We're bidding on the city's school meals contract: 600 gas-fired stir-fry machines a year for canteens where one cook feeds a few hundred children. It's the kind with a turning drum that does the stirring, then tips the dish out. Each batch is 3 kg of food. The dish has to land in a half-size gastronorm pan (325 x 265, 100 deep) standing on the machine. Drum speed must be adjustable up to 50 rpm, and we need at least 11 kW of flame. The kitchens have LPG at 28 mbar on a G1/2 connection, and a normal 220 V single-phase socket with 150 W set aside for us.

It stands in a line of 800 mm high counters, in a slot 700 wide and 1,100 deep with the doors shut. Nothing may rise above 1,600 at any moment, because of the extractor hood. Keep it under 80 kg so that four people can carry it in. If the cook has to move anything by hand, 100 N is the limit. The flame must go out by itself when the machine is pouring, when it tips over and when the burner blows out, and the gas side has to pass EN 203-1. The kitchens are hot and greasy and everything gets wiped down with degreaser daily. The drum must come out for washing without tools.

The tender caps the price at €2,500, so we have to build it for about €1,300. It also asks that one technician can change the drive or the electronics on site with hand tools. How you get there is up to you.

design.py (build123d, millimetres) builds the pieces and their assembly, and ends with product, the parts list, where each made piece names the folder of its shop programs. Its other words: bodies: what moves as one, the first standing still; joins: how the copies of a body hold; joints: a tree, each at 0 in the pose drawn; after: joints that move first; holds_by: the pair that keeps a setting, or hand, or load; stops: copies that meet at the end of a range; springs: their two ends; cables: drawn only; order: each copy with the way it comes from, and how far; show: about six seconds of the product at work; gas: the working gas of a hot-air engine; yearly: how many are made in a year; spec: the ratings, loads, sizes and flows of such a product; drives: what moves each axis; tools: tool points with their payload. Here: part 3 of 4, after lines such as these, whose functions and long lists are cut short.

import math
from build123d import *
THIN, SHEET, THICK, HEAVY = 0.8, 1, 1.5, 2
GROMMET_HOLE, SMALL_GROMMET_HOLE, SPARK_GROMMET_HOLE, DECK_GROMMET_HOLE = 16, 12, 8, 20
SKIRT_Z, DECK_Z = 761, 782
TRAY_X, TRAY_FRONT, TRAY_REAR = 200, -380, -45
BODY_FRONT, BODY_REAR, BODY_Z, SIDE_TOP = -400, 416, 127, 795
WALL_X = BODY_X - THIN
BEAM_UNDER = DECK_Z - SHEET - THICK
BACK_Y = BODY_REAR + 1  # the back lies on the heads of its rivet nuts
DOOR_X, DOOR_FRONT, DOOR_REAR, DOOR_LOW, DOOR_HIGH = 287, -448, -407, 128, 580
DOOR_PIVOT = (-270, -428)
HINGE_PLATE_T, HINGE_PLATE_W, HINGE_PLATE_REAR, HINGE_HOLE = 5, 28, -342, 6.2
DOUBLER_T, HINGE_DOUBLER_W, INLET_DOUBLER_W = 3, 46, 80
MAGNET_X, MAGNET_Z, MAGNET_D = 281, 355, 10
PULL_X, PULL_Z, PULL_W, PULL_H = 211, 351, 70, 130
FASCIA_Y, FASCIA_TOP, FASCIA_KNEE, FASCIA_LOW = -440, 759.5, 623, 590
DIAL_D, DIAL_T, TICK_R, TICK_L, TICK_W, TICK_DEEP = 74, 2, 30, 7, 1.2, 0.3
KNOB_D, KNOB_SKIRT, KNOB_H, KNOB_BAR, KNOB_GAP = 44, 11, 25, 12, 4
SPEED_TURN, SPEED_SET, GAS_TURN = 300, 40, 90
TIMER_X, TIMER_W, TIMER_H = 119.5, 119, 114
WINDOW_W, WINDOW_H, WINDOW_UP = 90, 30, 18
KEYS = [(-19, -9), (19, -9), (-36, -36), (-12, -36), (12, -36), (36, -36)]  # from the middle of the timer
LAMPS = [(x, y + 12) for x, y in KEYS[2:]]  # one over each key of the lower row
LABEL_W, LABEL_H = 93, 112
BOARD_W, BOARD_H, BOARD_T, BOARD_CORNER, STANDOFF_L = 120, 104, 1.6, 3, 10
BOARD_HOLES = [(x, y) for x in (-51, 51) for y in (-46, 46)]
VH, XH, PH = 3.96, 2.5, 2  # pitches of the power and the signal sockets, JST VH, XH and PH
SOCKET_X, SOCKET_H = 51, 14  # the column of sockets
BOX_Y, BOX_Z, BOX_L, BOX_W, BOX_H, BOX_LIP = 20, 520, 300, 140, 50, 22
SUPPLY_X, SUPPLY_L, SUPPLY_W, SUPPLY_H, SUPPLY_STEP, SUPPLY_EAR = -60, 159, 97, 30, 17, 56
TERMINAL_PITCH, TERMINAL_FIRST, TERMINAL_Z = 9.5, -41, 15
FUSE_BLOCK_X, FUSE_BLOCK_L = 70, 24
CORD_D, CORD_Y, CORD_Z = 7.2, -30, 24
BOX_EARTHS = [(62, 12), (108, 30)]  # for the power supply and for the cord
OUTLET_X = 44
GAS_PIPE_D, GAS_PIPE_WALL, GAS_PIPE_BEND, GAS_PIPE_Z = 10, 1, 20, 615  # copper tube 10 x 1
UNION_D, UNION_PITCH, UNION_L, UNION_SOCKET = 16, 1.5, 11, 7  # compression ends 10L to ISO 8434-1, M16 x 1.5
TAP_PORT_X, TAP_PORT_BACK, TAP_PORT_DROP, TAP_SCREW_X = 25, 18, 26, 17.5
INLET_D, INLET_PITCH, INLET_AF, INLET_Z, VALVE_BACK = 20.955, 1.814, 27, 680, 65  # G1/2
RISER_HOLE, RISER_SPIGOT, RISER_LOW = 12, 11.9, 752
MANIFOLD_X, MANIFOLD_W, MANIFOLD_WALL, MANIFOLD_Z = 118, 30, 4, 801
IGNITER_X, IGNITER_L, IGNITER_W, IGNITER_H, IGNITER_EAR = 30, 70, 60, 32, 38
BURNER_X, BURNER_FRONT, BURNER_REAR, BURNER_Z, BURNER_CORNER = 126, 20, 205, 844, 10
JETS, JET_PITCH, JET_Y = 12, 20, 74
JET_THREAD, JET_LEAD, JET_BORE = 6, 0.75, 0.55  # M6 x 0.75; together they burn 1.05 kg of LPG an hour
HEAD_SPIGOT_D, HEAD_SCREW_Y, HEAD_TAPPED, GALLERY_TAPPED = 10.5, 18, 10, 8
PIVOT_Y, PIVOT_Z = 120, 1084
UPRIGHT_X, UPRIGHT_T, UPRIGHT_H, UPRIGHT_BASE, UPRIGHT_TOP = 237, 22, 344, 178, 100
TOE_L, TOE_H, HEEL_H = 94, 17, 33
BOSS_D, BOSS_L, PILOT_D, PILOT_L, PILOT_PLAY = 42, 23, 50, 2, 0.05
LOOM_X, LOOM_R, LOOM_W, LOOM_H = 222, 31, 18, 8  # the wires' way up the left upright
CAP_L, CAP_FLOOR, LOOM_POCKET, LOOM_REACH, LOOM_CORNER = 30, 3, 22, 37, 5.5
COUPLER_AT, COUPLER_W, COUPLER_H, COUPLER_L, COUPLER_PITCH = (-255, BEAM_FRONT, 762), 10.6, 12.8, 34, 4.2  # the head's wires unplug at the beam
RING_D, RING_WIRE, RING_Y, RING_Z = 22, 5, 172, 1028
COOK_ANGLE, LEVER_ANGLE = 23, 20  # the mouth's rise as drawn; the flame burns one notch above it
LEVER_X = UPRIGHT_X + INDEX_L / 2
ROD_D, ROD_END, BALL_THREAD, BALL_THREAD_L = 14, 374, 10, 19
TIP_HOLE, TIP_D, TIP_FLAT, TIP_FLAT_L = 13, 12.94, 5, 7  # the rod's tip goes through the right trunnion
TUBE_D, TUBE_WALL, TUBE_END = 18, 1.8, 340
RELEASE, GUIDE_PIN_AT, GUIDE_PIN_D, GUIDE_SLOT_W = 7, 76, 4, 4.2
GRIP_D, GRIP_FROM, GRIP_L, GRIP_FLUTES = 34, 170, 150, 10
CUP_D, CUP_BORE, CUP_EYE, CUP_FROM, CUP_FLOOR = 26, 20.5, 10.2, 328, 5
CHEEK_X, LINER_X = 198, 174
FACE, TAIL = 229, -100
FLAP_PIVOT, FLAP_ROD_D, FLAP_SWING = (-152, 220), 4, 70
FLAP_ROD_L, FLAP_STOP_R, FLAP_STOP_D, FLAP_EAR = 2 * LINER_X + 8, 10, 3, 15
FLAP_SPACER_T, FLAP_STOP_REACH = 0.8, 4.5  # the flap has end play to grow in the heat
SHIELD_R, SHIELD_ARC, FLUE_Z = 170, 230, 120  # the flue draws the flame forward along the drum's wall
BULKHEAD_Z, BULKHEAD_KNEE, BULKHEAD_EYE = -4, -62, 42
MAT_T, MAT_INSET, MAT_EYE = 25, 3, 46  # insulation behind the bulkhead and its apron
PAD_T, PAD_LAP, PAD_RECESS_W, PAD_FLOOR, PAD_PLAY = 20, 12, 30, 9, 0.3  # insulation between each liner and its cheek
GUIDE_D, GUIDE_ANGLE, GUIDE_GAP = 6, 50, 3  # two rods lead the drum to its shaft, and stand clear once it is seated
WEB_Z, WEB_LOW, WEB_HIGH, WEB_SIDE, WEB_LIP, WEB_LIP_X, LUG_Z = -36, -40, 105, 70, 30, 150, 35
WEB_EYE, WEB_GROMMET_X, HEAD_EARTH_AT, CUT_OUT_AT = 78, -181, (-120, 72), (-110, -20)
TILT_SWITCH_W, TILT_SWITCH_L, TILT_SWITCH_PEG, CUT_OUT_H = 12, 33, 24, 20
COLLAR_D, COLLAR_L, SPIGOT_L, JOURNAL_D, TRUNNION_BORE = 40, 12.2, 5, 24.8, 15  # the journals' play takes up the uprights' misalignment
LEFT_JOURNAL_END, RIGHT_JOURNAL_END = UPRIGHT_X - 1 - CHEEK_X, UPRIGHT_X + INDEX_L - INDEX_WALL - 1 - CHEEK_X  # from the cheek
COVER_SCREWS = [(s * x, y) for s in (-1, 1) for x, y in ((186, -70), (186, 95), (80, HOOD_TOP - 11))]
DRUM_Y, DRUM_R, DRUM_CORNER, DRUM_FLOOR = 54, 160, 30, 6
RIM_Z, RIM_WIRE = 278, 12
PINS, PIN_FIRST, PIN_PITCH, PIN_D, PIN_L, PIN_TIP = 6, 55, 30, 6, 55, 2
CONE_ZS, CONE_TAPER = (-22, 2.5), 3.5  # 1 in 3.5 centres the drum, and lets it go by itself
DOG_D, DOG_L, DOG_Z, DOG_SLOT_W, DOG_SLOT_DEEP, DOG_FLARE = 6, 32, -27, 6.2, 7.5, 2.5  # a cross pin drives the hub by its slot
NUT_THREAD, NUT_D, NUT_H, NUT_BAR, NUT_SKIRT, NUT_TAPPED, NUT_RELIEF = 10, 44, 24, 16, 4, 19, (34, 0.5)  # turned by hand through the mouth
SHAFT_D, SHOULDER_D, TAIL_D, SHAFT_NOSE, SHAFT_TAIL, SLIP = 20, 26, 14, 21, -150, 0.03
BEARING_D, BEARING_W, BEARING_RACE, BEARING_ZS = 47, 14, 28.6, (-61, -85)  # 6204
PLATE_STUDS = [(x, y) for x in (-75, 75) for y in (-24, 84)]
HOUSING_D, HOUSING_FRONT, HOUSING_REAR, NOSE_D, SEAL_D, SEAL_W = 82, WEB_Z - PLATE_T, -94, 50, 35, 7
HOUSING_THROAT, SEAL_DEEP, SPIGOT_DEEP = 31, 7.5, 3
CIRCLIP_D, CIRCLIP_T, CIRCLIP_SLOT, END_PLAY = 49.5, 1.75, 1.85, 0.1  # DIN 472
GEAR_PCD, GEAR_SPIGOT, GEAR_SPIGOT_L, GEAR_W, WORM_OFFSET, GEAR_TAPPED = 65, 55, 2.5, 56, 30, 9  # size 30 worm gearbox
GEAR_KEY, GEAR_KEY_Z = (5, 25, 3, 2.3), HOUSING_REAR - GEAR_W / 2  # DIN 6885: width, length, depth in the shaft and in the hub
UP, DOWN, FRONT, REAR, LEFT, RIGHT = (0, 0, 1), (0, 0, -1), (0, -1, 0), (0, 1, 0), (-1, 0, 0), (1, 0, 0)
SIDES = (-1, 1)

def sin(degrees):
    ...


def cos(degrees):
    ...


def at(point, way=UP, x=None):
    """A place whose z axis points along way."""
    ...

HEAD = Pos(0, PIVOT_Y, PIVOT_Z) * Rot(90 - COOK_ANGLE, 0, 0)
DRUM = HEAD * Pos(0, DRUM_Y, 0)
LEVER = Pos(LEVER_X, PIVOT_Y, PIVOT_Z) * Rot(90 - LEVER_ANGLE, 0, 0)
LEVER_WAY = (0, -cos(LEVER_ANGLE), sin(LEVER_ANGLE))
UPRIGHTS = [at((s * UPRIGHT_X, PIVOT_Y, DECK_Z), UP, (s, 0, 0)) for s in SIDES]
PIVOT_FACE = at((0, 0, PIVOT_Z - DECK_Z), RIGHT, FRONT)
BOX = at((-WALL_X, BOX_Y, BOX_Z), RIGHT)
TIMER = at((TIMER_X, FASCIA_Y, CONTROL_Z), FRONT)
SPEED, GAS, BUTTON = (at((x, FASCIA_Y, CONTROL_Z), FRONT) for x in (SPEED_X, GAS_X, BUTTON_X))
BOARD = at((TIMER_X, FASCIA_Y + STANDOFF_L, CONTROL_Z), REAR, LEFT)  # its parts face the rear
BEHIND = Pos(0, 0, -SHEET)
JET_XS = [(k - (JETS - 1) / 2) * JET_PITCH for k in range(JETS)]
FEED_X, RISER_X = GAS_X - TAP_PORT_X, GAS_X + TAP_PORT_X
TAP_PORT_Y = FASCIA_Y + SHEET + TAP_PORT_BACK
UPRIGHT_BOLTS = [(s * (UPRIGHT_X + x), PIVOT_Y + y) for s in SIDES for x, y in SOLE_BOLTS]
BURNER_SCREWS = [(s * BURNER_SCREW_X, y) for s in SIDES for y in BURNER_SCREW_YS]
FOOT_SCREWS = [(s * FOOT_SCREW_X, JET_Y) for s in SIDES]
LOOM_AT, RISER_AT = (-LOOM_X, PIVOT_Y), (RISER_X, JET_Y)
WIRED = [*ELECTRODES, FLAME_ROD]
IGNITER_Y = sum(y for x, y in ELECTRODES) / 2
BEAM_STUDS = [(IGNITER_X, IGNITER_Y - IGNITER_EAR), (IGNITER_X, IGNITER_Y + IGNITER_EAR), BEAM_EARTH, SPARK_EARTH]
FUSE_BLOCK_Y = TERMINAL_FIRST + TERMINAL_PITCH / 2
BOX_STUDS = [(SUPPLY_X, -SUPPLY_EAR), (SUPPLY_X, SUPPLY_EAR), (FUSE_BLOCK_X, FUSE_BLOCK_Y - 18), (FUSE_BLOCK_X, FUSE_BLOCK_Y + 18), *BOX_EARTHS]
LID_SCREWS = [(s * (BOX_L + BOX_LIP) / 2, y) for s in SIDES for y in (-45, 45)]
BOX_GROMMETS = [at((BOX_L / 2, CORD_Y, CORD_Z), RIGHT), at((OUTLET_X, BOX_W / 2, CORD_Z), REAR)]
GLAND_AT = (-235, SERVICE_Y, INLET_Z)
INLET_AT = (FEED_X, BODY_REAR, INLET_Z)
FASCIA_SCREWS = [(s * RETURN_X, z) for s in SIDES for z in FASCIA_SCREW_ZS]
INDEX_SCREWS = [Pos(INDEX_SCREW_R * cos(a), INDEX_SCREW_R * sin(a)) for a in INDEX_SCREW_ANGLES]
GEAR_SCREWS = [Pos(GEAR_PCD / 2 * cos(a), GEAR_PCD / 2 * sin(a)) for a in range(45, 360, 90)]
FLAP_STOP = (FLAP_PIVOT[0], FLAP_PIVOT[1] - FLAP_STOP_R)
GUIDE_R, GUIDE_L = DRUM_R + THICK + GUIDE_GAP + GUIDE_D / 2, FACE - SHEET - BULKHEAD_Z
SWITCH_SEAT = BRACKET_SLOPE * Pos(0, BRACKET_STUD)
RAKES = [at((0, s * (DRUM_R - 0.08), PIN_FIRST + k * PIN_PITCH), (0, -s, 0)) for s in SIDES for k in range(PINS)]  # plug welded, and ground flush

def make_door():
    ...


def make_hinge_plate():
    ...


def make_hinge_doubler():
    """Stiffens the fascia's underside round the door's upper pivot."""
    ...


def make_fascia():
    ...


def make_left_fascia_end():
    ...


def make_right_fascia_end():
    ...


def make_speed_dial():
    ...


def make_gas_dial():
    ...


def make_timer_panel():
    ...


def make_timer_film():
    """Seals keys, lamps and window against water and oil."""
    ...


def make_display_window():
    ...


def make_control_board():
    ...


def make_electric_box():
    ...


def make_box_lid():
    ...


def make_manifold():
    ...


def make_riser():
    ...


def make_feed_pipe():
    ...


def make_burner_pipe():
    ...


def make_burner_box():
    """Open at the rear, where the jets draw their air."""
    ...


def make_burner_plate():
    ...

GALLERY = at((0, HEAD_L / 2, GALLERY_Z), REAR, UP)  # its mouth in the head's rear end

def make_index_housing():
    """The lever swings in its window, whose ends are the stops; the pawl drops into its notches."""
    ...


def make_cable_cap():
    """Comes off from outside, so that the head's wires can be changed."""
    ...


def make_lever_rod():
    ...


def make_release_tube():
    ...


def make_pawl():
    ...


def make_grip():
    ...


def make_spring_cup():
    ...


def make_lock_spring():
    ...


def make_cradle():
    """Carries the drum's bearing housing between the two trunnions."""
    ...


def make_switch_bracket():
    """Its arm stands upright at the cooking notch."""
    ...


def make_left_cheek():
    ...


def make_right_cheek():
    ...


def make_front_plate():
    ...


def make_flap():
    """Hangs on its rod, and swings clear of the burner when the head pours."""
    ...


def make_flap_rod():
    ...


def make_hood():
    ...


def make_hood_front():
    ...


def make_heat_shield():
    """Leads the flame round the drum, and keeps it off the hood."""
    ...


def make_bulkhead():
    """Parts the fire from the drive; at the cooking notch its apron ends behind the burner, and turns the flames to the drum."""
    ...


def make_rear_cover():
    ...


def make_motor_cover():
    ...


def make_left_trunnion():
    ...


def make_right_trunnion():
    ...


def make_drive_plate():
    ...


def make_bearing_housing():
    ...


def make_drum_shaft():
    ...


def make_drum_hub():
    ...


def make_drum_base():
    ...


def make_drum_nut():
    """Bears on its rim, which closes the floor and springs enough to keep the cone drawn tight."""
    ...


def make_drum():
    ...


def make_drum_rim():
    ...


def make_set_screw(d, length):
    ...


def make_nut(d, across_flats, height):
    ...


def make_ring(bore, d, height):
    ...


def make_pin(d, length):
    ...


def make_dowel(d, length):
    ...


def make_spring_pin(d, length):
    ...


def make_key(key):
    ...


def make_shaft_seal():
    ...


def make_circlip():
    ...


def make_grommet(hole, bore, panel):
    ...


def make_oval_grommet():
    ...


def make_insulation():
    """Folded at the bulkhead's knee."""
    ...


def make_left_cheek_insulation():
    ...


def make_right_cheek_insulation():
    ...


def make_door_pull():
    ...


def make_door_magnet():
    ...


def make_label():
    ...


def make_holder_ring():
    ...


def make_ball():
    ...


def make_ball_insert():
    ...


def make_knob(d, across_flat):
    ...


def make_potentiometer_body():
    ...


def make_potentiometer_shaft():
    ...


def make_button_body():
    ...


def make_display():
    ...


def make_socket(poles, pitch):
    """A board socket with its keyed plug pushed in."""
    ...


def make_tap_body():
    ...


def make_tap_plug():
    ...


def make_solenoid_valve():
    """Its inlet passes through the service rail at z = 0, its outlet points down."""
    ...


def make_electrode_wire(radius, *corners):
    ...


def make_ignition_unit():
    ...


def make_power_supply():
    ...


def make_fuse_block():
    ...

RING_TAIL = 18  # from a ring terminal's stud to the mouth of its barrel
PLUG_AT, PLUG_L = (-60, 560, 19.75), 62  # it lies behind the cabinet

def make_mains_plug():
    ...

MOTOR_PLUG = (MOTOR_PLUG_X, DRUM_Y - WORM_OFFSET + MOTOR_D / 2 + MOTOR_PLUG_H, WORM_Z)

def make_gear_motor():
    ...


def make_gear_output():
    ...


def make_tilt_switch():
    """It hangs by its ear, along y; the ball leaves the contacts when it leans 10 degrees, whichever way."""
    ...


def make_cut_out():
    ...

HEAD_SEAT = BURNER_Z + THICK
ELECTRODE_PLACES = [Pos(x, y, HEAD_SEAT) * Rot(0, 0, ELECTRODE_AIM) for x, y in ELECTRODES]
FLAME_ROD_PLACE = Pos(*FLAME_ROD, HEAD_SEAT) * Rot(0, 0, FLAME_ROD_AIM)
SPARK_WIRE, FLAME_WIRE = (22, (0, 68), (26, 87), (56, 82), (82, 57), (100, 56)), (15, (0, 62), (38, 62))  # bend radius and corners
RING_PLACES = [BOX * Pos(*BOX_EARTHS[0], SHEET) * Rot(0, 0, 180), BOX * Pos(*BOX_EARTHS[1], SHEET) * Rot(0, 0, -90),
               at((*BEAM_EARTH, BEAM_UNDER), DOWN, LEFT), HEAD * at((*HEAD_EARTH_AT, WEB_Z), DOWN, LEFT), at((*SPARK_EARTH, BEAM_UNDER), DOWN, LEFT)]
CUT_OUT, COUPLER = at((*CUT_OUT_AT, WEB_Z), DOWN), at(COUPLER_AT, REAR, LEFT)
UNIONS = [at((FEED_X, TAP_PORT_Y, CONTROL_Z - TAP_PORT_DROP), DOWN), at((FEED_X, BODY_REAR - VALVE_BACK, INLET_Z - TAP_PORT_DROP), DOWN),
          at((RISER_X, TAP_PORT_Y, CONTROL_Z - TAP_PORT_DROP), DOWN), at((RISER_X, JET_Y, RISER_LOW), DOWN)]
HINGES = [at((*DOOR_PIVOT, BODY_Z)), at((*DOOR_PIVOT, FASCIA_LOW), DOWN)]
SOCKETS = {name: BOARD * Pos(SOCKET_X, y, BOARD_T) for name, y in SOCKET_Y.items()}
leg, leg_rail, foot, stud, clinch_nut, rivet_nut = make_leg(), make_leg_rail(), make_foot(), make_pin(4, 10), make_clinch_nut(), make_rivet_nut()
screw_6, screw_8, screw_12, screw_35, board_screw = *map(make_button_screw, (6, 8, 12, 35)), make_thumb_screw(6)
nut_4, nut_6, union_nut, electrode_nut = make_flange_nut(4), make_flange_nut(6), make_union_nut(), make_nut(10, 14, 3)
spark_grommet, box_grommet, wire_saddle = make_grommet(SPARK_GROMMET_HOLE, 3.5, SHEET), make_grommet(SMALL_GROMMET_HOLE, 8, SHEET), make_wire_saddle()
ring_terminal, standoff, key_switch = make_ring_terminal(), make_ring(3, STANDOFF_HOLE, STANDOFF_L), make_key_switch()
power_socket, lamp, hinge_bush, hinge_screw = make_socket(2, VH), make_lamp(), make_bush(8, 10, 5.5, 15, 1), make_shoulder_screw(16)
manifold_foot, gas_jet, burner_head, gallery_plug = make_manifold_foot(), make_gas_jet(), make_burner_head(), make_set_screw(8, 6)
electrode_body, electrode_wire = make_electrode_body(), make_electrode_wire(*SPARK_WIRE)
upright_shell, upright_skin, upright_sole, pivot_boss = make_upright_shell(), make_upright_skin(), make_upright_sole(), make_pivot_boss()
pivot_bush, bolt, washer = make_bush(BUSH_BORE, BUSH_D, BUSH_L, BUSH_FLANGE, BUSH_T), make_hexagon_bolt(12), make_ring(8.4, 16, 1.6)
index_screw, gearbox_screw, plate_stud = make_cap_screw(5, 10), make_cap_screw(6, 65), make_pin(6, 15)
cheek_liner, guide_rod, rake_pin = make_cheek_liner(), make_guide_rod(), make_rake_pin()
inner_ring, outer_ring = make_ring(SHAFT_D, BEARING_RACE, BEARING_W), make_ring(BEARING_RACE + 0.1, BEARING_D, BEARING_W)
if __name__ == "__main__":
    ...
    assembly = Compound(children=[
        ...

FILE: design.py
        at(PLUG_AT, LEFT) * make_mains_plug(),  # Mains plug-1
        Location() * make_door(),  # Door-1
        at((PULL_X, DOOR_FRONT, PULL_Z), FRONT) * make_door_pull(),  # Door pull-1
        HINGES[0] * make_hinge_plate(),  # Hinge plate-1
        *[at((*DOOR_PIVOT, z), way) * hinge_bush for z, way in ((DOOR_LOW, DOWN), (DOOR_HIGH, UP))],  # Hinge bush
        Pos(*DOOR_PIVOT, DOOR_HIGH + 2) * make_ring(8.2, 13, FASCIA_LOW - DOOR_HIGH - 2),  # Hinge spacer-1
        *[place * hinge_screw for place in HINGES],  # Hinge screw
        Pos(*DOOR_PIVOT, FASCIA_LOW + SHEET) * make_hinge_doubler(),  # Hinge doubler-1
        *[place * at((0, 0, -t), DOWN) * nut_6 for place, t in zip(HINGES, (HINGE_PLATE_T, SHEET + DOUBLER_T))],  # Hinge nut
        at((MAGNET_X, BODY_FRONT, MAGNET_Z), FRONT) * make_door_magnet(),  # Door magnet-1
        at((MAGNET_X, BODY_FRONT + THIN, MAGNET_Z), REAR) * nut_4,  # Magnet nut-1
        Location() * make_fascia(),  # Fascia-1
        Location() * make_left_fascia_end(),  # Left fascia end-1
        Location() * make_right_fascia_end(),  # Right fascia end-1
        *[at((x, BODY_FRONT - SHEET, z), FRONT) * clinch_nut for x, z in FASCIA_SCREWS],  # Fascia nut
        *[at((x, BODY_FRONT + THIN, z), REAR) * screw_6 for x, z in FASCIA_SCREWS],  # Fascia screw
        SPEED * make_speed_dial(),  # Speed dial-1
        SPEED * BEHIND * make_potentiometer_body(),  # Speed potentiometer-1
        SPEED * BEHIND * Rot(0, 0, SPEED_SET) * make_potentiometer_shaft(),  # Potentiometer shaft-1
        SPEED * make_nut(7, 10, 2.5),  # Potentiometer nut-1
        SPEED * Pos(0, 0, KNOB_GAP) * Rot(0, 0, SPEED_SET) * make_knob(6, 4.5),  # Speed knob-1
        GAS * make_gas_dial(),  # Gas dial-1
        GAS * BEHIND * make_tap_body(),  # Gas tap-1
        GAS * BEHIND * Rot(0, 0, GAS_TURN) * make_tap_plug(),  # Gas tap plug-1
        *[GAS * Pos(s * TAP_SCREW_X, 0) * screw_6 for s in SIDES],  # Tap screw
        GAS * Pos(0, 0, KNOB_GAP) * Rot(0, 0, GAS_TURN) * make_knob(8, 6.5),  # Gas knob-1
        BUTTON * make_button_body(),  # Main switch-1
        BUTTON * Pos(0, 0, 1.2) * make_ring(17.2, 21, 1),  # Switch light ring-1
        BUTTON * Pos(0, 0, -0.3) * make_pin(17, 2.8),  # Switch button-1
        BUTTON * Pos(0, 0, -SHEET - 3) * make_nut(22, 25, 3),  # Switch nut-1
        TIMER * make_timer_panel(),  # Timer panel-1
        TIMER * Pos(0, WINDOW_UP) * make_display_window(),  # Display window-1
        TIMER * Pos(0, 0, DIAL_T) * make_timer_film(),  # Timer film-1
        TIMER * Pos((TIMER_W + LABEL_W) / 2, 0) * make_label(),  # Warning label-1
        *[BOARD * Pos(x, y, -STANDOFF_L) * standoff for x, y in BOARD_HOLES],  # Standoff
        BOARD * make_control_board(),  # Control board-1
        *[BOARD * Pos(x, y, BOARD_T) * board_screw for x, y in BOARD_HOLES],  # Board screw
        TIMER * Pos(0, WINDOW_UP, -STANDOFF_L) * make_display(),  # Display-1
        *[TIMER * Pos(x, y, -STANDOFF_L) * key_switch for x, y in KEYS],  # Timer key
        *[TIMER * Pos(x, y, -STANDOFF_L) * lamp for x, y in LAMPS],  # Timer lamp
        *[SOCKETS[name] * power_socket for name in ("supply", "motor")],  # Power socket
        SOCKETS["heat"] * make_socket(2, XH),  # Heat socket-1
        SOCKETS["interlock"] * make_socket(2, PH),  # Interlock socket-1
        SOCKETS["speed"] * make_socket(3, XH),  # Speed socket-1
        SOCKETS["button"] * make_socket(4, VH),  # Switch socket-1
        BOX * make_electric_box(),  # Electric box-1
        *[BOX * Pos(place) * stud for place in BOX_STUDS],  # Box stud
        *[BOX * at((x, y, BOX_H - SHEET), DOWN) * clinch_nut for x, y in LID_SCREWS],  # Box nut
        *[BOX * place * box_grommet for place in BOX_GROMMETS],  # Box grommet
        BOX * Pos(SUPPLY_X, 0, SHEET) * make_power_supply(),  # Power supply-1
        *[BOX * Pos(x, y, SHEET + 1.5) * nut_4 for x, y in BOX_STUDS[:2]],  # Supply nut
        BOX * Pos(FUSE_BLOCK_X, FUSE_BLOCK_Y, SHEET) * make_fuse_block(),  # Fused terminal block-1
        *[BOX * Pos(x, y, SHEET + 3) * nut_4 for x, y in BOX_STUDS[2:4]],  # Block nut
        *[place * ring_terminal for place in RING_PLACES],  # Earth terminal
        *[place * Pos(0, 0, 0.8) * nut_4 for place in RING_PLACES],  # Earth nut
        BOX * Pos(0, 0, BOX_H) * make_box_lid(),  # Box lid-1
        *[BOX * Pos(x, y, BOX_H + THIN) * screw_6 for x, y in LID_SCREWS],  # Lid screw
        at((IGNITER_X, IGNITER_Y, BEAM_UNDER), DOWN) * make_ignition_unit(),  # Ignition unit-1
        *[at((x, y, BEAM_UNDER - 2.5), DOWN) * nut_4 for x, y in BEAM_STUDS[:2]],  # Ignition nut
        at(INLET_AT, REAR, LEFT) * make_solenoid_valve(),  # Gas solenoid valve-1
        at(INLET_AT, REAR) * Pos(0, 0, THICK) * make_nut(INLET_D, 27, 6),  # Inlet nut-1
        Pos(FEED_X, TAP_PORT_Y, GAS_PIPE_Z) * make_feed_pipe(),  # Feed pipe-1
        Pos(RISER_X, TAP_PORT_Y, GAS_PIPE_Z) * make_burner_pipe(),  # Burner pipe-1
        *[place * union_nut for place in UNIONS],  # Union nut
        Pos(0, JET_Y, MANIFOLD_Z + MANIFOLD_W / 2) * make_manifold(),  # Manifold-1
        Pos(*RISER_AT, RISER_LOW) * make_riser(),  # Riser-1
        *[at((0, JET_Y, DECK_Z), UP, (s, 0, 0)) * manifold_foot for s in SIDES],  # Manifold foot
        *[Pos(x, y, DECK_Z + HEAVY) * clinch_nut for x, y in FOOT_SCREWS],  # Manifold nut
        *[at((x, y, BEAM_UNDER), DOWN) * screw_8 for x, y in FOOT_SCREWS],  # Manifold screw
        *[Pos(x, JET_Y, MANIFOLD_Z + MANIFOLD_W) * gas_jet for x in JET_XS],  # Gas jet
        Location() * make_burner_box(),  # Burner box-1
        *[Pos(x, y, DECK_Z + SHEET) * clinch_nut for x, y in BURNER_SCREWS],  # Burner nut
        *[at((x, y, BEAM_UNDER), DOWN) * screw_8 for x, y in BURNER_SCREWS],  # Burner screw
        Pos(0, 0, BURNER_Z) * make_burner_plate(),  # Burner plate-1
        *[Pos(x, JET_Y, HEAD_SEAT) * burner_head for x in JET_XS],  # Burner head
        *[Pos(x, JET_Y, HEAD_SEAT) * GALLERY * gallery_plug for x in JET_XS],  # Gallery plug
        *[at((x, JET_Y + HEAD_SCREW_Y, BURNER_Z), DOWN) * screw_8 for x in JET_XS],  # Burner head screw
        *[place * electrode_body for place in ELECTRODE_PLACES],  # Electrode
        *[place * electrode_wire for place in ELECTRODE_PLACES],  # Electrode wire
        *[place * Pos(0, 0, -THICK - 3) * electrode_nut for place in ELECTRODE_PLACES],  # Electrode nut
        FLAME_ROD_PLACE * electrode_body,  # Flame rod-1
        FLAME_ROD_PLACE * make_electrode_wire(*FLAME_WIRE),  # Flame rod wire-1
        FLAME_ROD_PLACE * Pos(0, 0, -THICK - 3) * electrode_nut,  # Flame rod nut-1
        *[place * upright_shell for place in UPRIGHTS],  # Upright shell
        *[place * upright_skin for place in UPRIGHTS],  # Upright skin
        *[place * upright_sole for place in UPRIGHTS],  # Upright sole
        *[place * PIVOT_FACE * pivot_boss for place in UPRIGHTS],  # Pivot boss
        *[place * PIVOT_FACE * at((0, 0, -BOSS_L), DOWN) * pivot_bush for place in UPRIGHTS],  # Pivot bush
        *[at((x, y, BEAM_UNDER), DOWN) * washer for x, y in UPRIGHT_BOLTS],  # Upright washer
        *[at((x, y, BEAM_UNDER - 1.6), DOWN) * bolt for x, y in UPRIGHT_BOLTS],  # Upright bolt
        UPRIGHTS[0] * PIVOT_FACE * Pos(0, LOOM_R) * make_oval_grommet(),  # Upright grommet-1
        UPRIGHTS[0] * PIVOT_FACE * make_cable_cap(),  # Cable cap-1
        *[UPRIGHTS[0] * PIVOT_FACE * hole * at((0, 0, -THICK), DOWN) * clinch_nut for hole in INDEX_SCREWS],  # Cable cap nut
        *[UPRIGHTS[0] * PIVOT_FACE * hole * Pos(0, 0, CAP_L) * screw_35 for hole in INDEX_SCREWS],  # Cable cap screw
        UPRIGHTS[1] * PIVOT_FACE * make_index_housing(),  # Index housing-1
        *[UPRIGHTS[1] * PIVOT_FACE * hole * at((0, 0, -THICK), DOWN) * index_screw for hole in INDEX_SCREWS],  # Index screw
        at((UPRIGHT_X + (RING_D + RING_WIRE) / 2, RING_Y, RING_Z), FRONT) * make_holder_ring(),  # Holder ring-1
        LEVER * make_lever_rod(),  # Lever rod-1
        LEVER * at((TIP_FLAT + 8, 0, 0), RIGHT) * make_set_screw(6, 8),  # Lever screw-1
        LEVER * make_release_tube(),  # Release tube-1
        LEVER * make_pawl(),  # Pawl-1
        LEVER * at((0, -TUBE_D / 2, GUIDE_PIN_AT), REAR) * make_spring_pin(GUIDE_PIN_D, TUBE_D),  # Guide pin-1
        LEVER * Pos(0, 0, GRIP_FROM) * make_grip(),  # Grip-1
        LEVER * Pos(0, 0, TUBE_END) * make_lock_spring(),  # Lock spring-1
        LEVER * make_spring_cup(),  # Spring cup-1
        LEVER * Pos(0, 0, ROD_END + CUP_FLOOR) * make_ball(),  # Ball knob-1
        LEVER * Pos(0, 0, ROD_END + CUP_FLOOR) * make_ball_insert(),  # Ball insert-1
        HEAD * make_cradle(),  # Cradle-1
        HEAD * at((*HEAD_EARTH_AT, WEB_Z + HEAVY), DOWN) * stud,  # Cradle stud-1
        *[HEAD * at((x, y, WEB_Z + HEAVY), DOWN) * plate_stud for x, y in PLATE_STUDS],  # Drive stud
        HEAD * at((WEB_GROMMET_X, 0, WEB_Z), DOWN) * make_grommet(GROMMET_HOLE, 12, HEAVY),  # Cradle grommet-1
        HEAD * make_switch_bracket(),  # Switch bracket-1
        HEAD * SWITCH_SEAT * Pos(0, 0, -THICK) * stud,  # Bracket stud-1
        HEAD * SWITCH_SEAT * make_tilt_switch(),  # Tilt switch-1
        HEAD * SWITCH_SEAT * Pos(0, 0, 2) * nut_4,  # Tilt switch nut-1
        HEAD * Pos(*CUT_OUT_AT, WEB_Z + HEAVY) * clinch_nut,  # Cut-out nut-1
        HEAD * CUT_OUT * make_cut_out(),  # Thermal cut-out-1

        at((-CHEEK_X, PIVOT_Y, PIVOT_Z), LEFT) * make_left_trunnion(),  # Left trunnion-1
        at((CHEEK_X, PIVOT_Y, PIVOT_Z), RIGHT, LEVER_WAY) * make_right_trunnion(),  # Right trunnion-1
        HEAD * make_left_cheek(),  # Left cheek-1
        HEAD * make_right_cheek(),  # Right cheek-1
        *[HEAD * Pos(x, 0, 0) * cheek_liner for x in (-LINER_X - THIN, LINER_X)],  # Cheek liner
        HEAD * make_bulkhead(),  # Bulkhead-1
        HEAD * make_insulation(),  # Insulation-1
        HEAD * make_left_cheek_insulation(),  # Left cheek insulation-1
        HEAD * make_right_cheek_insulation(),  # Right cheek insulation-1
        DRUM * Rot(0, 0, 90 - SHIELD_ARC / 2) * make_heat_shield(),  # Heat shield-1
        HEAD * make_front_plate(),  # Front plate-1
        HEAD * make_flap(),  # Flap-1
        HEAD * at((0, *FLAP_PIVOT), RIGHT) * make_flap_rod(),  # Flap rod-1
        *[HEAD * at((s * (LINER_X - FLAP_STOP_REACH), *FLAP_STOP), (s, 0, 0)) * make_pin(FLAP_STOP_D, 8) for s in SIDES],  # Flap stop pin
        *[HEAD * at((s * (LINER_X - FLAP_SPACER_T), *FLAP_PIVOT), (s, 0, 0)) * make_ring(4.3, 9, FLAP_SPACER_T) for s in SIDES],  # Flap spacer
        HEAD * make_hood(),  # Hood-1
        HEAD * Pos(0, 0, FACE) * make_hood_front(),  # Hood front-1
        *[HEAD * Pos(x, y, TAIL + SHEET) * clinch_nut for x, y in COVER_SCREWS],  # Cover nut
        HEAD * Pos(0, 0, TAIL) * make_rear_cover(),  # Rear cover-1
        HEAD * make_motor_cover(),  # Motor cover-1
        *[HEAD * at((x, y, TAIL - THIN), DOWN) * screw_6 for x, y in COVER_SCREWS],  # Cover screw with thread lock
        *[DRUM * Rot(0, 0, s * GUIDE_ANGLE) * Pos(0, -GUIDE_R, BULKHEAD_Z) * guide_rod for s in SIDES],  # Guide rod
        HEAD * Pos(0, 0, HOUSING_FRONT) * make_drive_plate(),  # Drive plate-1
        *[HEAD * at((x, y, HOUSING_FRONT), DOWN) * nut_6 for x, y in PLATE_STUDS],  # Drive nut
        DRUM * make_bearing_housing(),  # Bearing housing-1
        *[DRUM * Pos(0, 0, z) * outer_ring for z in BEARING_ZS],  # Bearing outer ring
        *[DRUM * Pos(0, 0, z) * inner_ring for z in BEARING_ZS],  # Bearing inner ring
        DRUM * Pos(0, 0, BEARING_ZS[1] - END_PLAY - CIRCLIP_T) * make_circlip(),  # Circlip-1
        DRUM * at((0, 0, WEB_Z - SEAL_DEEP + SEAL_W), DOWN) * make_shaft_seal(),  # Shaft seal-1
        DRUM * make_drum_shaft(),  # Drum shaft-1
        DRUM * make_gear_motor(),  # Gear motor-1
        DRUM * make_gear_output(),  # Gear motor output-1
        *[DRUM * place * Pos(0, 0, WEB_Z) * gearbox_screw for place in GEAR_SCREWS],  # Gearbox screw
        DRUM * at((TAIL_D / 2 - GEAR_KEY[2], 0, GEAR_KEY_Z), RIGHT, UP) * make_key(GEAR_KEY),  # Gear key-1
        DRUM * at((-DOG_L / 2, 0, DOG_Z), RIGHT) * make_dowel(DOG_D, DOG_L),  # Drive pin-1
        DRUM * make_drum_hub(),  # Drum hub-1
        DRUM * Pos(0, 0, DRUM_FLOOR) * make_drum_base(),  # Drum base-1
        DRUM * Pos(0, 0, DRUM_FLOOR + THICK) * make_drum_nut(),  # Drum nut-1
        DRUM * Pos(0, 0, DRUM_FLOOR + THICK) * make_drum(),  # Drum-1
        DRUM * Pos(0, 0, RIM_Z) * make_drum_rim(),  # Drum rim-1
        *[DRUM * place * rake_pin for place in RAKES],  # Rake pin
    ])


def made(name, material="stainless steel 304", finish="stainless steel", **more):
    return {name: {"folder": name.lower().replace(" ", "_"), "material": material, "finish": finish, **more}}


def bought(name, material, finish, grams, *threads, **more):
    return {"bought": name, "material": material, "finish": finish, "grams": grams, **({"threads": list(threads)} if threads else {}), **more}


def thread(male, d, pitch, start, end):
    """Start and end are points, or heights on the piece's own axis."""
    start, end = [list(p) if isinstance(p, tuple) else [0, 0, p] for p in (start, end)]
    return {"male": male, "d": d, "pitch": pitch, "from": start, "to": end}


def copies(name, last, first=1):
    return [f"{name}-{k}" for k in range(first, last + 1)]


def xyz(point):
    return [round(c, 4) for c in Vector(point)]


def spot(frame, *point):
    return (frame * Pos(*point)).position


def join(kind, piece, *others):
    return [[other, piece, kind] for other in others]


def put(names, way, travel):
    return {"put": [names] if isinstance(names, str) else names, "from": xyz(Vector(way).normalized()), "travel": travel}


def lead_in(names, *moves):
    """Put in along several straight moves, given from its place outward."""
    return {"put": [names] if isinstance(names, str) else names, "path": [xyz(move) for move in moves]}


def group(name, first, *steps):
    return {"group": name, "steps": [{"put": [first]}, *steps]}


def wire(d, colour, corners, in_head=0):
    """A wire through its corners, bent at four diameters; the last of them may ride on the head."""
    corners = [Vector(corner) for corner in corners]
    ways = [(b - a).normalized() for a, b in zip(corners, corners[1:])]
    bodies = ["cabinet"] * (len(corners) - in_head) + ["head"] * in_head
    through = [(bodies[0], corners[0], ways[0])]
    for body, corner, before, after in zip(bodies[1:], corners[1:], ways, ways[1:]):
        reach = 4 * d * math.tan(math.radians(before.get_angle(after)) / 2)
        through += [(body, corner - before * reach, before), (body, corner + after * reach, after)]
    through.append((bodies[-1], corners[-1], ways[-1]))
    return {"d": d, "finish": f"{colour} plastic", "through": [[body, xyz(point), xyz(way)] for body, point, way in through]}


POWER_WIRE, SIGNAL_WIRE, SPARK_LEAD = 2.4, 1.6, 4  # 1 mm2 and 0.25 mm2 in silicone, and high-tension lead
LOOM_LANES = (0.2, 4.9, 2.4, -2.1, -4.6)
DUCT_Y = -395  # the wires cross between the fascia and the tray


def from_board(socket, pole):
    start = spot(SOCKETS[socket], 0, pole, SOCKET_H)
    return [start, Vector(start.X, DUCT_Y, start.Z)]


def to_head(d, colour, lane, lead, tail):
    """Up the left upright, round in the cap, through the trunnion and the cradle; the trunnion twists it by 90 degrees."""
    across, aside = 3 * cos(72 * lane), 3 * sin(72 * lane)
    x, y, turn = across - LOOM_X, PIVOT_Y + aside, across - UPRIGHT_X - CAP_L / 2
    _, up, ahead = spot(HEAD.inverse(), 0, y, PIVOT_Z + across)
    flat = PIVOT_Y + LOOM_LANES[lane]  # they lie side by side in the oval grommet
    rise = [(x, y, lead[-1][2]), (x, y, DECK_Z + HEEL_H), (x, flat, PIVOT_Z - LOOM_R), (turn, flat, PIVOT_Z - LOOM_R), (turn, y, PIVOT_Z + across)]
    recess, grommet = ahead - (LINER_X + THIN + PAD_FLOOR + CHEEK_X - SPIGOT_L) / 2, ahead + WEB_GROMMET_X  # on the cool side of the insulation
    inside = [(recess, up, ahead), (recess, up, BULKHEAD_Z - PAD_LAP - 1), (grommet, up, BULKHEAD_Z - MAT_T), (grommet, up, Vector(tail[0]).Z), *tail]
    return wire(d, colour, [*lead, *rise, *[spot(HEAD, *p) for p in inside]], len(inside))


def along_wall(socket, pole, x):
    start, corner = from_board(socket, pole)
    return [start, corner, (x, DUCT_Y, corner.Z)]


def by_coupler(d, colour, lane, socket, pole, tail):
    """One wire from the board to the coupler, and one from its plug, with a bight to unplug it, into the head."""
    x, y, z = Vector(COUPLER_AT) + Vector((lane % 2 - 0.5) * COUPLER_PITCH, 0, (0.5 - lane // 2) * COUPLER_PITCH)
    lead, front, rear = along_wall(socket, pole, 3 * cos(72 * lane) - LOOM_X), y - COUPLER_L / 2, y + COUPLER_L / 2
    wall, _, height = lead[-1]
    return [wire(d, colour, [*lead, (wall, TRAY_REAR - 25, height), (x, front - 15, z), (x, front, z)]),
            to_head(d, colour, lane, [(x, rear, z), (x, rear + 15, z), (x, rear + 40, z - 35)], tail)]


def in_box(*points):
    return [spot(BOX, *point) for point in points]


def wiring():
    pole = [TERMINAL_FIRST + k * TERMINAL_PITCH for k in range(7)]
    supply, sheath, low = SUPPLY_X + SUPPLY_L / 2, BOX_L / 2 - 22, SHEET + 2.4
    z, (block_in, block_out) = SHEET + TERMINAL_Z, (FUSE_BLOCK_X + FUSE_BLOCK_L / 2, FUSE_BLOCK_X - FUSE_BLOCK_L / 2)
    gland_x, _, gland_z = GLAND_AT
    (supply_u, supply_v), (cord_u, cord_v) = BOX_EARTHS
    wires = [wire(CORD_D, "black", [(PLUG_AT[0] - PLUG_L, *PLUG_AT[1:]), (gland_x, *PLUG_AT[1:]), (gland_x, BACK_Y + 75, gland_z), (gland_x, BACK_Y - 70, gland_z),
                                    (gland_x, BACK_Y - 70, BOX_Z + CORD_Y), *in_box((BOX_L / 2 + 50, CORD_Y, CORD_Z), (sheath, CORD_Y, CORD_Z))]),
             wire(POWER_WIRE, "green", in_box((sheath, CORD_Y + 2, CORD_Z), (cord_u, CORD_Y + 2, CORD_Z), (cord_u, cord_v - RING_TAIL - 12, low), (cord_u, cord_v - RING_TAIL, low))),
             wire(POWER_WIRE, "green", in_box((supply_u - RING_TAIL, supply_v, low), (supply + 12, supply_v, low), (supply + 12, pole[2], z), (supply, pole[2], z)))]
    for k, colour in enumerate(("brown", "blue")):
        wires += [wire(POWER_WIRE, colour, in_box((sheath, CORD_Y - 1, CORD_Z + 3 * k - 1.5), (sheath - 10, CORD_Y - 1, CORD_Z + 3 * k - 1.5), (block_in + 10, pole[k], z), (block_in, pole[k], z))),
                  wire(POWER_WIRE, colour, in_box((block_out, pole[k], z), (supply, pole[k], z)))]
    for k, (s, colour) in enumerate(zip(SIDES, ("black", "red"))):
        lead, u = along_wall("supply", s * VH / 2, CORD_Z - WALL_X), OUTLET_X - 2 * s
        wires.append(wire(POWER_WIRE, colour, [*lead, (lead[-1][0], BOX_Y + u, lead[-1][2]),
                                               *in_box((u, BOX_W / 2 - 15, CORD_Z), (u, pole[4 + k], z), (supply, pole[4 + k], z))]))
        x, y, end = Vector(MOTOR_PLUG) + Vector(2 * s, 0, 0)
        wires += by_coupler(POWER_WIRE, colour, k, "motor", s * VH / 2, [(x, y + 16, WEB_Z - 30), (x, y + 16, end), (x, y, end)])
        lead, unit, x = along_wall("heat", s * XH / 2, -TRAY_X - 10), BEAM_UNDER - IGNITER_H, IGNITER_X - 15 + 2 * s
        height = lead[-1][2]
        wires.append(wire(SIGNAL_WIRE, colour, [*lead, (lead[-1][0], TRAY_REAR + 20, height), (x, TRAY_REAR + 20, height), (x, IGNITER_Y, height), (x, IGNITER_Y, unit)]))
        x, height, coil = IGNITER_X + 15, INLET_Z + 35 + 2 * s, BODY_REAR - VALVE_BACK - 17
        wires.append(wire(SIGNAL_WIRE, colour, [(x + 2 * s, IGNITER_Y, unit), (x + 2 * s, IGNITER_Y, height), (x + 2 * s, coil - 20, height), (FEED_X, coil - 20, height), (FEED_X, coil, height)]))
    switch = [[spot(SWITCH_SEAT, 3 * s, TILT_SWITCH_L + out, TILT_SWITCH_W / 2) for out in (12, 0)] for s in SIDES]
    cut_out = [[spot(CUT_OUT, 4 * s, 0, CUT_OUT_H + out) for out in (up, 0)] for s, up in zip(SIDES, (18, 26))]
    wires += by_coupler(SIGNAL_WIRE, "white", 2, "interlock", -PH / 2, switch[0]) + by_coupler(SIGNAL_WIRE, "white", 3, "interlock", PH / 2, cut_out[1])
    wires.append(wire(SIGNAL_WIRE, "white", [spot(HEAD, *point) for point in switch[1][::-1] + cut_out[0]], 4))
    for k, (d, colour, tab) in enumerate(((POWER_WIRE, "red", (0, -5.5)), (POWER_WIRE, "red", (-5.5, 0)), (SIGNAL_WIRE, "green", (5.5, 0)), (SIGNAL_WIRE, "black", (0, 5.5)))):
        start, end = from_board("button", (k - 1.5) * VH)[0], spot(BUTTON, *tab, -37)
        wires.append(wire(d, colour, [start, (start.X, DUCT_Y + 5, start.Z), (end.X, DUCT_Y + 5, end.Z), end]))
    for k, colour in enumerate(("black", "yellow", "red"), -1):
        end = spot(SPEED * BEHIND, 5 * k, -16.5, -3.8)
        wires.append(wire(SIGNAL_WIRE, colour, [*along_wall("speed", k * XH, end.X), end + Vector(0, 14, 0), end]))
    for x, y in WIRED:
        height = BEAM_UNDER - IGNITER_H + 10
        wires.append(wire(SPARK_LEAD, "white", [(IGNITER_X + math.copysign(IGNITER_L / 2 + 8, x), y, height), (x, y, height), (x, y, HEAD_SEAT - 34)]))
    start, unit = spot(RING_PLACES[4], RING_TAIL, 0, 2.4), IGNITER_X + IGNITER_L / 2  # the spark and the flame current return through the beam
    wires.append(wire(POWER_WIRE, "green", [start, start + Vector(-10, 0, 0), (unit + 10, start.Y, start.Z - 10), (unit, start.Y, start.Z - 10)]))
    start, (x, y) = spot(RING_PLACES[2], RING_TAIL, 0, 2.4), HEAD_EARTH_AT
    wires.append(to_head(POWER_WIRE, "green", 4, [start, start + Vector(-12, 0, 0), tuple(start + Vector(-12, 0, -30))],
                         [(WEB_GROMMET_X + 4, y, WEB_Z - 14), (x - RING_TAIL - 14, y, WEB_Z - 2.4), (x - RING_TAIL, y, WEB_Z - 2.4)]))
    return wires


AHEAD, ABOVE = Vector(0, -cos(COOK_ANGLE), sin(COOK_ANGLE)), Vector(0, sin(COOK_ANGLE), cos(COOK_ANGLE))  # the head's own ways
ACROSS_LEVER = (0, sin(LEVER_ANGLE), cos(LEVER_ANGLE))
PIVOT = (0, PIVOT_Y, PIVOT_Z)
UNDER_BEAM = [(0, 0, -220), (0, 450, 0)]  # the way in through the open back
ARM = spot(HEAD * SWITCH_SEAT, 0, 0, 1) - spot(HEAD * SWITCH_SEAT, 0, 0, 0)  # out of the switch bracket's arm
GEAR_MOTOR = "worm gear motor 24 V DC 90 W, 3000 rpm, size 30 gearbox 60:1, hollow output 14, suppressed with chokes and capacitors, with keyed plug"
GAS_TAP = "gas tap 14 kW, quarter turn with three flame steps, spindle 8, two compression ends M16x1.5 for 10 mm tube"
POTENTIOMETER = "potentiometer 10k linear, 300 degrees, bush M7, D shaft 6 x 20"
MAIN_SWITCH = "latching push-button switch 22 mm, 10 A, green ring lit 24 V"
ELECTRODE = "spark electrode M10x1, ceramic 7 x 50, wire 3 bent to reach 100"
FLAME_SENSOR = "flame sensing electrode M10x1, ceramic 7 x 50, wire 3 bent to reach 38"
BALL_KNOB = "ball knob with brass insert 50 mm, M10, red"
BLACK_COAT = "#222224 paint"  # ceramic non-stick on the food side, and silicone stove paint for 600 C on the fire side
STAINLESS = {"material": "stainless steel 304", "finish": "stainless steel"}
FOR_STAINLESS_SHEET = {"material": "stainless steel 420, hardened", "finish": "stainless steel"}  # clinch parts, harder than the 304 that they are pressed into


def upright_steps(k, out, first, *last):
    inward = -Vector(out)
    return [group(f"upright {k}", f"Upright shell-{k}", first, put(f"Pivot boss-{k}", out, 30), put(f"Upright sole-{k}", DOWN, 20),
                  put(f"Upright skin-{k}", inward, 100), put(f"Pivot bush-{k}", inward, 25), *last),
            put(f"@upright {k}", out, 130)]


product = {
    "name": "Automatic stir-fry machine with a gas-fired tilting drum",
    "yearly": 600,
    "pieces": {
        **{name: entry for piece in (
            "Floor", "Leg rail", "Leg", "Left side", "Right side", "Head beam", "Worktop", "Upstand", "Tray", "Back panel", "Hinge plate",
            "Fascia", "Left fascia end", "Right fascia end", "Electric box", "Box lid", "Manifold", "Riser", "Manifold foot", "Burner box",
            "Burner plate", "Burner head", "Upright shell", "Upright skin", "Upright sole", "Pivot boss", "Release tube", "Pawl", "Lock spring",
            "Spring cup", "Cradle", "Left trunnion", "Left cheek", "Right cheek", "Cheek liner", "Bulkhead", "Heat shield",
            "Front plate", "Flap", "Flap rod", "Hood", "Hood front", "Rear cover", "Motor cover", "Guide rod", "Hinge doubler",
            "Inlet doubler", "Service rail", "Drive plate", "Switch bracket") for name, entry in made(piece).items()},
        **made("Door", "stainless steel 430"),
        **made("Index housing", "stainless steel 303"),
        **made("Drum shaft", "stainless steel 420", threads=[thread(True, NUT_THREAD, 1.5, SHAFT_NOSE, CONE_ZS[1] + 2.5)]),  # tempered bar, which grows with heat as the hub does
        **made("Right trunnion", threads=[thread(False, 6, 1, RIGHT_JOURNAL_END, LEVER_X - CHEEK_X + TIP_HOLE / 2)]),
        **made("Lever rod", "stainless steel 420"),  # the bar is bought hardened and tempered, with a yield of 600 MPa
        **made("Cable cap"),  # degreaser would attack aluminium here
        **made("Bearing housing", "aluminium 6061-T6", "aluminium"),
        **made("Feed pipe", "copper", "copper"),
        **made("Burner pipe", "copper", "copper"),
        **made("Grip", "rubber NBR", "black rubber"),  # proof against frying oil
        **made("Drum", "stainless steel 430", BLACK_COAT),  # one grade throughout, so that its welds stay unstrained in the heat
        **made("Drum rim", "stainless steel 430", BLACK_COAT),
        **made("Drum hub", "stainless steel 430", BLACK_COAT),
        **made("Drum base", "stainless steel 430", BLACK_COAT),
        **made("Drum nut", "stainless steel 430", BLACK_COAT, threads=[thread(False, NUT_THREAD, 1.5, NUT_RELIEF[1], NUT_TAPPED - 2.5)]),
        **made("Rake pin", "stainless steel 430", BLACK_COAT),
        **made("Speed dial", "acrylic", "black plastic"),
        **made("Gas dial", "acrylic", "black plastic"),
        **made("Timer panel", "acrylic", "black plastic"),
        **made("Display window", "acrylic", "#8a2a2a plastic"),
        **made("Timer film", "PET", "clear"),
        **made("Control board", "FR4", "green"),
        **{name: {"bought": "ISO7380 M4x6", **STAINLESS} for name in ("Fascia screw", "Lid screw", "Tap screw", "Cover screw with thread lock")},
        **{name: {"bought": "ISO7380 M4x8", **STAINLESS} for name in ("Manifold screw", "Burner screw", "Burner head screw")},
        **{name: {"bought": "CLINCH M4", **FOR_STAINLESS_SHEET}
           for name in ("Fascia nut", "Box nut", "Manifold nut", "Burner nut", "Cover nut", "Cable cap nut", "Cut-out nut")},
        **{name: {"bought": "STUD M4x10", **FOR_STAINLESS_SHEET} for name in ("Beam stud", "Box stud", "Cradle stud", "Bracket stud")},
        "Drive stud": {"bought": "STUD M6x15", **FOR_STAINLESS_SHEET},
        **{name: bought("serrated flange nut M4, class 8, zinc plated", "steel, class 8", "zinc steel", 1.46, thread(False, 4, 0.7, 0, 4.6))
           for name in ("Magnet nut", "Supply nut", "Block nut", "Earth nut", "Ignition nut", "Tilt switch nut")},
        "Back screw": {"bought": "ISO7380 M4x12", **STAINLESS},
        "Cable cap screw": {"bought": "ISO7380 M4x35", **STAINLESS},
        "Board screw": bought("knurled thumb screw M3 x 6, with collar, head 12 x 7.5", "stainless steel 303", "stainless steel", 3.5, thread(True, 3, 0.5, 0, -6)),
        "Standoff": {"bought": "STANDOFF M3x10", **FOR_STAINLESS_SHEET},
        **{name: bought("serrated flange nut M6, DIN 6923, stainless", "stainless steel 304", "stainless steel", 3.8, thread(False, 6, 1, 0, 6))
           for name in ("Hinge nut", "Drive nut")},
        "Upright bolt": {"bought": "ISO4017 M8x12"},
        "Upright washer": {"bought": "ISO7089 M8"},
        "Index screw": {"bought": "ISO4762 M5x10", **STAINLESS},
        "Gearbox screw": {"bought": "ISO4762 M6x65"},
        "Gallery plug": {"bought": "ISO4026 M8x6", **STAINLESS},
        "Drive pin": {"bought": "ISO2338 6x32", **STAINLESS},
        "Lever screw": {"bought": "ISO4026 M6x8", **STAINLESS},
        "Guide pin": bought("slotted spring pin ISO 8752 4 x 18, heavy duty, stainless", "stainless spring steel 301", "stainless steel", 1.05),
        "Bearing inner ring": {"bought": "BEARING 6204"},  # 2Z, clearance C3; balls and cage aren't drawn
        "Bearing outer ring": {"bought": "BEARING 6204"},
        "Cord gland": {"bought": "GLAND M16"},
        "Gland nut": bought("lock nut M16x1.5 for a cable gland", "pa6", "grey plastic", 1.5, thread(False, 16, 1.5, 0, 5)),
        "Hinge screw": bought("shoulder screw 8 x 16, M6, ISO 7379, stainless", "stainless steel 304", "stainless steel", 13, thread(True, 6, 1, -2.5, -11)),
        "Rivet nut": bought("blind rivet nut M4, flat head, sheet 0.5-3, stainless", "stainless steel 304", "stainless steel", 1.4, thread(False, 4, 0.7, -5.5, -10)),
        "Gear key": bought("parallel key DIN6885 A 5 x 5 x 25, steel C45", "steel C45", "bright steel", 4.7),
        "Circlip": bought("bore circlip DIN 472 47 x 1.75, groove 49.5 x 1.85", "spring steel", "blackened steel", 6.5, flexible=True),
        "Shaft seal": bought("rotary shaft seal 20 x 35 x 7, type A, FKM", "rubber FKM", "black rubber", 10),
        "Pivot bush": bought("flanged sintered bush 25 x 32 x 20, flange 39 x 3.5", "sintered bronze", "bronze", 50),
        "Hinge spacer": bought("nylon spacer 8.2 x 13 x 8", "pa6", "black plastic", 0.7),
        "Flap spacer": {"bought": "ISO7089 M4", **STAINLESS},
        "Flap stop pin": {"bought": "ISO2338 3x8", **STAINLESS},
        "Hinge bush": bought("flanged plain bush 8 x 10 x 5.5, flange 15, plastic", "pa6", "dark grey plastic", 0.4),
        "Box grommet": bought("push-in silicone grommet, hole 12, bore 8, panel 1", "silicone", "black rubber", 0.6),
        "Deck grommet": bought("push-in silicone grommet, hole 20, bore 16, panel 1", "silicone", "black rubber", 1.2),
        "Spark lead grommet": bought("push-in silicone grommet, hole 8, bore 3.5, panel 1", "silicone", "black rubber", 0.4),
        "Riser grommet": bought("push-in silicone grommet, hole 20, bore 15, panel 1", "silicone", "black rubber", 1.3),
        "Wire saddle": bought("self-adhesive wire saddle, loop 33 x 28, 105 C", "pa6", "white plastic", 3.3),
        "Cradle grommet": bought("push-in silicone grommet, hole 16, bore 12, panel 2", "silicone", "black rubber", 1),
        "Upright grommet": bought("oval push-in silicone grommet, slot 18 x 8, bore 15 x 5, panel 1.5", "silicone", "black rubber", 0.5),
        "Insulation": bought("ceramic fibre blanket 25 mm, 128 kg/m3, cut to shape, with high-temperature cement", "ceramic fibre insulation", "white felt", 380),
        **{name: bought("ceramic fibre blanket 20 mm, 128 kg/m3, cut to shape, with high-temperature cement", "ceramic fibre insulation", "white felt", 133)
           for name in ("Left cheek insulation", "Right cheek insulation")},
        "Foot": bought("adjustable hexagon foot with knurled insert for 73 mm tube", "zinc", "stainless steel", 240),
        "Waste": bought("weld-in sink waste 42 with strainer and barbed tail for 38 mm hose", "stainless steel 304", "stainless steel", 235),
        "Waste hose": bought("drain hose 38 x 44, NBR, for hot greasy water", "rubber NBR", "black rubber", 260),
        "Hose clip": bought("worm-drive hose clip 32-50, band 9, stainless", "stainless steel 304", "stainless steel", 17),
        "Door pull": bought("recessed snap-in door pull 70 x 130 with finger lip", "abs", "stainless steel", 27),
        "Door magnet": bought("pot magnet 10 x 7 with stud M4 x 8, 18 N", "steel", "nickel", 5, thread(True, 4, 0.7, 0, -8)),
        "Warning label": bought("self-adhesive hot-surface label 93 x 112", "pvc", "#f2d500 plastic", 4),
        "Holder ring": bought("welded round ring 5 x 17, stainless", "stainless steel 304", "stainless steel", 11),
        "Ball knob": bought(BALL_KNOB, "phenolic plastic", "#e8261c plastic", 86),
        "Ball insert": bought(BALL_KNOB, "brass", "brass", 11, thread(False, BALL_THREAD, 1.5, 0, 15)),
        "Speed knob": bought("cooker knob 44 mm, push-on for a 6 mm D shaft", "pa6", "#6e6e70 plastic", 22),
        "Gas knob": bought("cooker knob 44 mm, push-on for an 8 mm D spindle", "pa6", "chrome", 22),
        "Speed potentiometer": bought(POTENTIOMETER, "zinc steel", "zinc steel", 6.5, thread(True, 7, 0.75, 1, 7)),
        "Potentiometer shaft": bought(POTENTIOMETER, "aluminium", "aluminium", 1.6),
        "Potentiometer nut": bought(POTENTIOMETER, "nickel brass", "nickel", 0.8, thread(False, 7, 0.75, 0, 2.5)),
        "Main switch": bought(MAIN_SWITCH, "stainless steel 304", "stainless steel", 28, thread(True, 22, 1, 0, -16)),
        "Switch light ring": bought(MAIN_SWITCH, "pc", "#3fae49 plastic", 0.2),
        "Switch button": bought(MAIN_SWITCH, "stainless steel 304", "stainless steel", 4.8),
        "Switch nut": bought(MAIN_SWITCH, "nickel brass", "nickel", 5, thread(False, 22, 1, 0, 3)),
        "Display": bought("LED display, four digits 0.8 inch, red, common cathode", "pc", "#c81e1e plastic", 14),
        "Timer key": bought("tactile switch 12 x 12, surface mount, with round cap 11", "pa6", "#3a3a3a plastic", 1.5),
        "Timer lamp": bought("LED 3 mm, red, water-clear, on a spacer 4 x 7", "pc", "#b9bcc0 plastic", 0.2),
        "Power socket": bought("JST VH socket and keyed plug, 2 poles, 10 A", "pa6", "white plastic", 2),
        "Switch socket": bought("JST VH socket and keyed plug, 4 poles, 10 A", "pa6", "white plastic", 4),
        "Heat socket": bought("JST XH socket and keyed plug, 2 poles, 3 A", "pa6", "white plastic", 0.6),
        "Interlock socket": bought("JST PH socket and keyed plug, 2 poles, 2 A", "pa6", "white plastic", 0.4),
        "Head coupler": bought("Mini-Fit snap-in panel socket and keyed plug, 4 poles, 9 A, 105 C", "pa6", "white plastic", 4),
        "Speed socket": bought("JST XH socket and keyed plug, 3 poles, 3 A", "pa6", "white plastic", 0.8),
        "Power supply": bought("enclosed power supply 220 V to 24 V 150 W, 6.5 A, with mounting ears", "aluminium", "aluminium", 480),
        "Fused terminal block": bought("fused terminal block, 2 poles, 250 V, fuse 5 x 20 T2A in the live pole", "pa6", "black plastic", 22),
        "Earth terminal": bought("crimp ring terminal M4, 1 mm2", "copper, tinned", "tin", 0.8),
        "Mains plug": bought("mains plug CEE 7/7 with earth, 10 A, moulded on its cord 3 x 1 mm2", "pvc", "black plastic", 45),
        "Tilt switch": bought("tip-over switch with mounting ear, closed within 10 degrees of upright, 24 V 0.5 A, 125 C", "pa6", "black plastic", 6),
        "Thermal cut-out": bought("bimetal thermal cut-out with stud M4 x 6, opens at 110 C, 10 A", "phenolic plastic", "black plastic", 6, thread(True, 4, 0.7, 0, -6)),
        "Gear motor": bought(GEAR_MOTOR, "aluminium", "#8d9499 paint", 2550,
                             *[thread(False, 6, 1, tuple(spot(place, 0, 0, HOUSING_REAR)), tuple(spot(place, 0, 0, HOUSING_REAR - GEAR_TAPPED))) for place in GEAR_SCREWS]),
        "Gear motor output": bought(GEAR_MOTOR, "steel", "bright steel", 350),
        "Ignition unit": bought("gas ignition and flame control unit 24 V 8 W, twin spark, with flame rod input and solenoid output", "pa6", "black plastic", 140),
        "Gas solenoid valve": bought("gas solenoid valve 24 V 6 W, normally closed, bulkhead inlet G1/2, outlet M16x1.5", "brass", "brass", 390,
                                     thread(True, INLET_D, INLET_PITCH, 25, 0),
                                     thread(True, UNION_D, UNION_PITCH, (0, -TAP_PORT_DROP, -VALVE_BACK), (0, UNION_L - TAP_PORT_DROP, -VALVE_BACK))),
        "Inlet nut": bought("back nut G1/2", "brass", "brass", 14, thread(False, INLET_D, INLET_PITCH, 0, 6)),
        "Gas tap": bought(GAS_TAP, "aluminium", "aluminium", 105,
                          *[thread(False, 4, 0.7, (s * TAP_SCREW_X, 0, 0), (s * TAP_SCREW_X, 0, -6)) for s in SIDES],
                          *[thread(True, UNION_D, UNION_PITCH, (s * TAP_PORT_X, -TAP_PORT_DROP, -TAP_PORT_BACK), (s * TAP_PORT_X, UNION_L - TAP_PORT_DROP, -TAP_PORT_BACK)) for s in SIDES]),
        "Gas tap plug": bought(GAS_TAP, "brass", "brass", 32),
        "Union nut": bought("compression nut M16x1.5 with olive for 10 mm tube", "brass", "brass", 20, thread(False, UNION_D, UNION_PITCH, -8, 0)),
        "Gas jet": bought(f"gas jet M6x0.75, {JET_BORE} mm", "brass", "brass", 1.6, thread(True, JET_THREAD, JET_LEAD, -4.5, 0)),
        "Electrode": bought(ELECTRODE, "alumina ceramic", "white glazed ceramic", 13, thread(True, 10, 1, 0, -10)),
        "Electrode wire": bought(ELECTRODE, "heat-resisting steel FeCrAl", "stainless steel", 11),
        "Electrode nut": bought(ELECTRODE, "zinc steel", "zinc steel", 2.1, thread(False, 10, 1, 0, 3)),
        "Flame rod": bought(FLAME_SENSOR, "alumina ceramic", "white glazed ceramic", 13, thread(True, 10, 1, 0, -10)),
        "Flame rod wire": bought(FLAME_SENSOR, "heat-resisting steel FeCrAl", "stainless steel", 7),
        "Flame rod nut": bought(FLAME_SENSOR, "zinc steel", "zinc steel", 2.1, thread(False, 10, 1, 0, 3)),
    },
    "bodies": {
        "cabinet": [],
        "head": ["Cradle-1", "Cradle stud-1", "Cradle grommet-1", "Switch bracket-1", "Bracket stud-1", "Tilt switch-1", "Tilt switch nut-1",
                 "Cut-out nut-1", "Thermal cut-out-1", "Earth terminal-4", "Earth nut-4",
                 "Left trunnion-1", "Right trunnion-1", "Left cheek-1", "Right cheek-1", *copies("Cheek liner", 2), "Bulkhead-1", "Insulation-1", "Heat shield-1",
                 "Left cheek insulation-1", "Right cheek insulation-1",
                 "Front plate-1", "Flap rod-1", *copies("Flap stop pin", 2), *copies("Flap spacer", 2), "Hood-1", "Hood front-1", *copies("Cover nut", 6), "Rear cover-1", "Motor cover-1",
                 *copies("Cover screw with thread lock", 6), *copies("Guide rod", 2), *copies("Drive stud", 4), *copies("Drive nut", 4), "Drive plate-1", "Bearing housing-1",
                 *copies("Bearing outer ring", 2), "Circlip-1", "Shaft seal-1", "Gear motor-1", *copies("Gearbox screw", 4),
                 "Lever rod-1", "Lever screw-1", "Guide pin-1", "Lock spring-1", "Spring cup-1", "Ball knob-1", "Ball insert-1"],
        "drum": ["Drum-1", "Drum rim-1", *copies("Rake pin", 2 * PINS), "Drum hub-1", "Drum base-1", "Drum nut-1", "Drum shaft-1", "Drive pin-1", "Gear key-1",
                 *copies("Bearing inner ring", 2), "Gear motor output-1"],
        "grip": ["Release tube-1", "Pawl-1", "Grip-1"],
        "flap": ["Flap-1"],
        "door": ["Door-1", "Door pull-1", *copies("Hinge bush", 2)],
        "gas knob": ["Gas knob-1", "Gas tap plug-1"],
        "speed knob": ["Speed knob-1", "Potentiometer shaft-1"],
        "button": ["Switch button-1"],
    },
    "joins": [
        # TIG seams and tacks, cleaned and passivated, and polished where they show; laps are spot welded.
        # The corners of folded pieces are welded shut as well, but are drawn as open seams
        *join("weld", "Floor-1", *copies("Leg rail", 2), "Left side-1", "Right side-1"),
        *join("weld", "Leg rail-1", "Leg-1", "Leg-2", "Hinge plate-1"),
        *join("weld", "Leg rail-2", "Leg-3", "Leg-4"),
        *join("weld", "Left side-1", "Head beam-1", "Worktop-1", "Service rail-1", "Electric box-1"),
        *join("weld", "Right side-1", "Head beam-1", "Worktop-1", "Service rail-1"),
        *join("weld", "Worktop-1", "Tray-1", "Upstand-1"),
        *join("weld", "Fascia-1", "Left fascia end-1", "Right fascia end-1", "Hinge doubler-1"),
        *join("weld", "Service rail-1", "Inlet doubler-1"),
        *join("weld", "Tray-1", "Waste-1"),
        *join("weld", "Manifold-1", "Riser-1", *copies("Manifold foot", 2)),
        *join("weld", "Burner plate-1", "Burner box-1"),
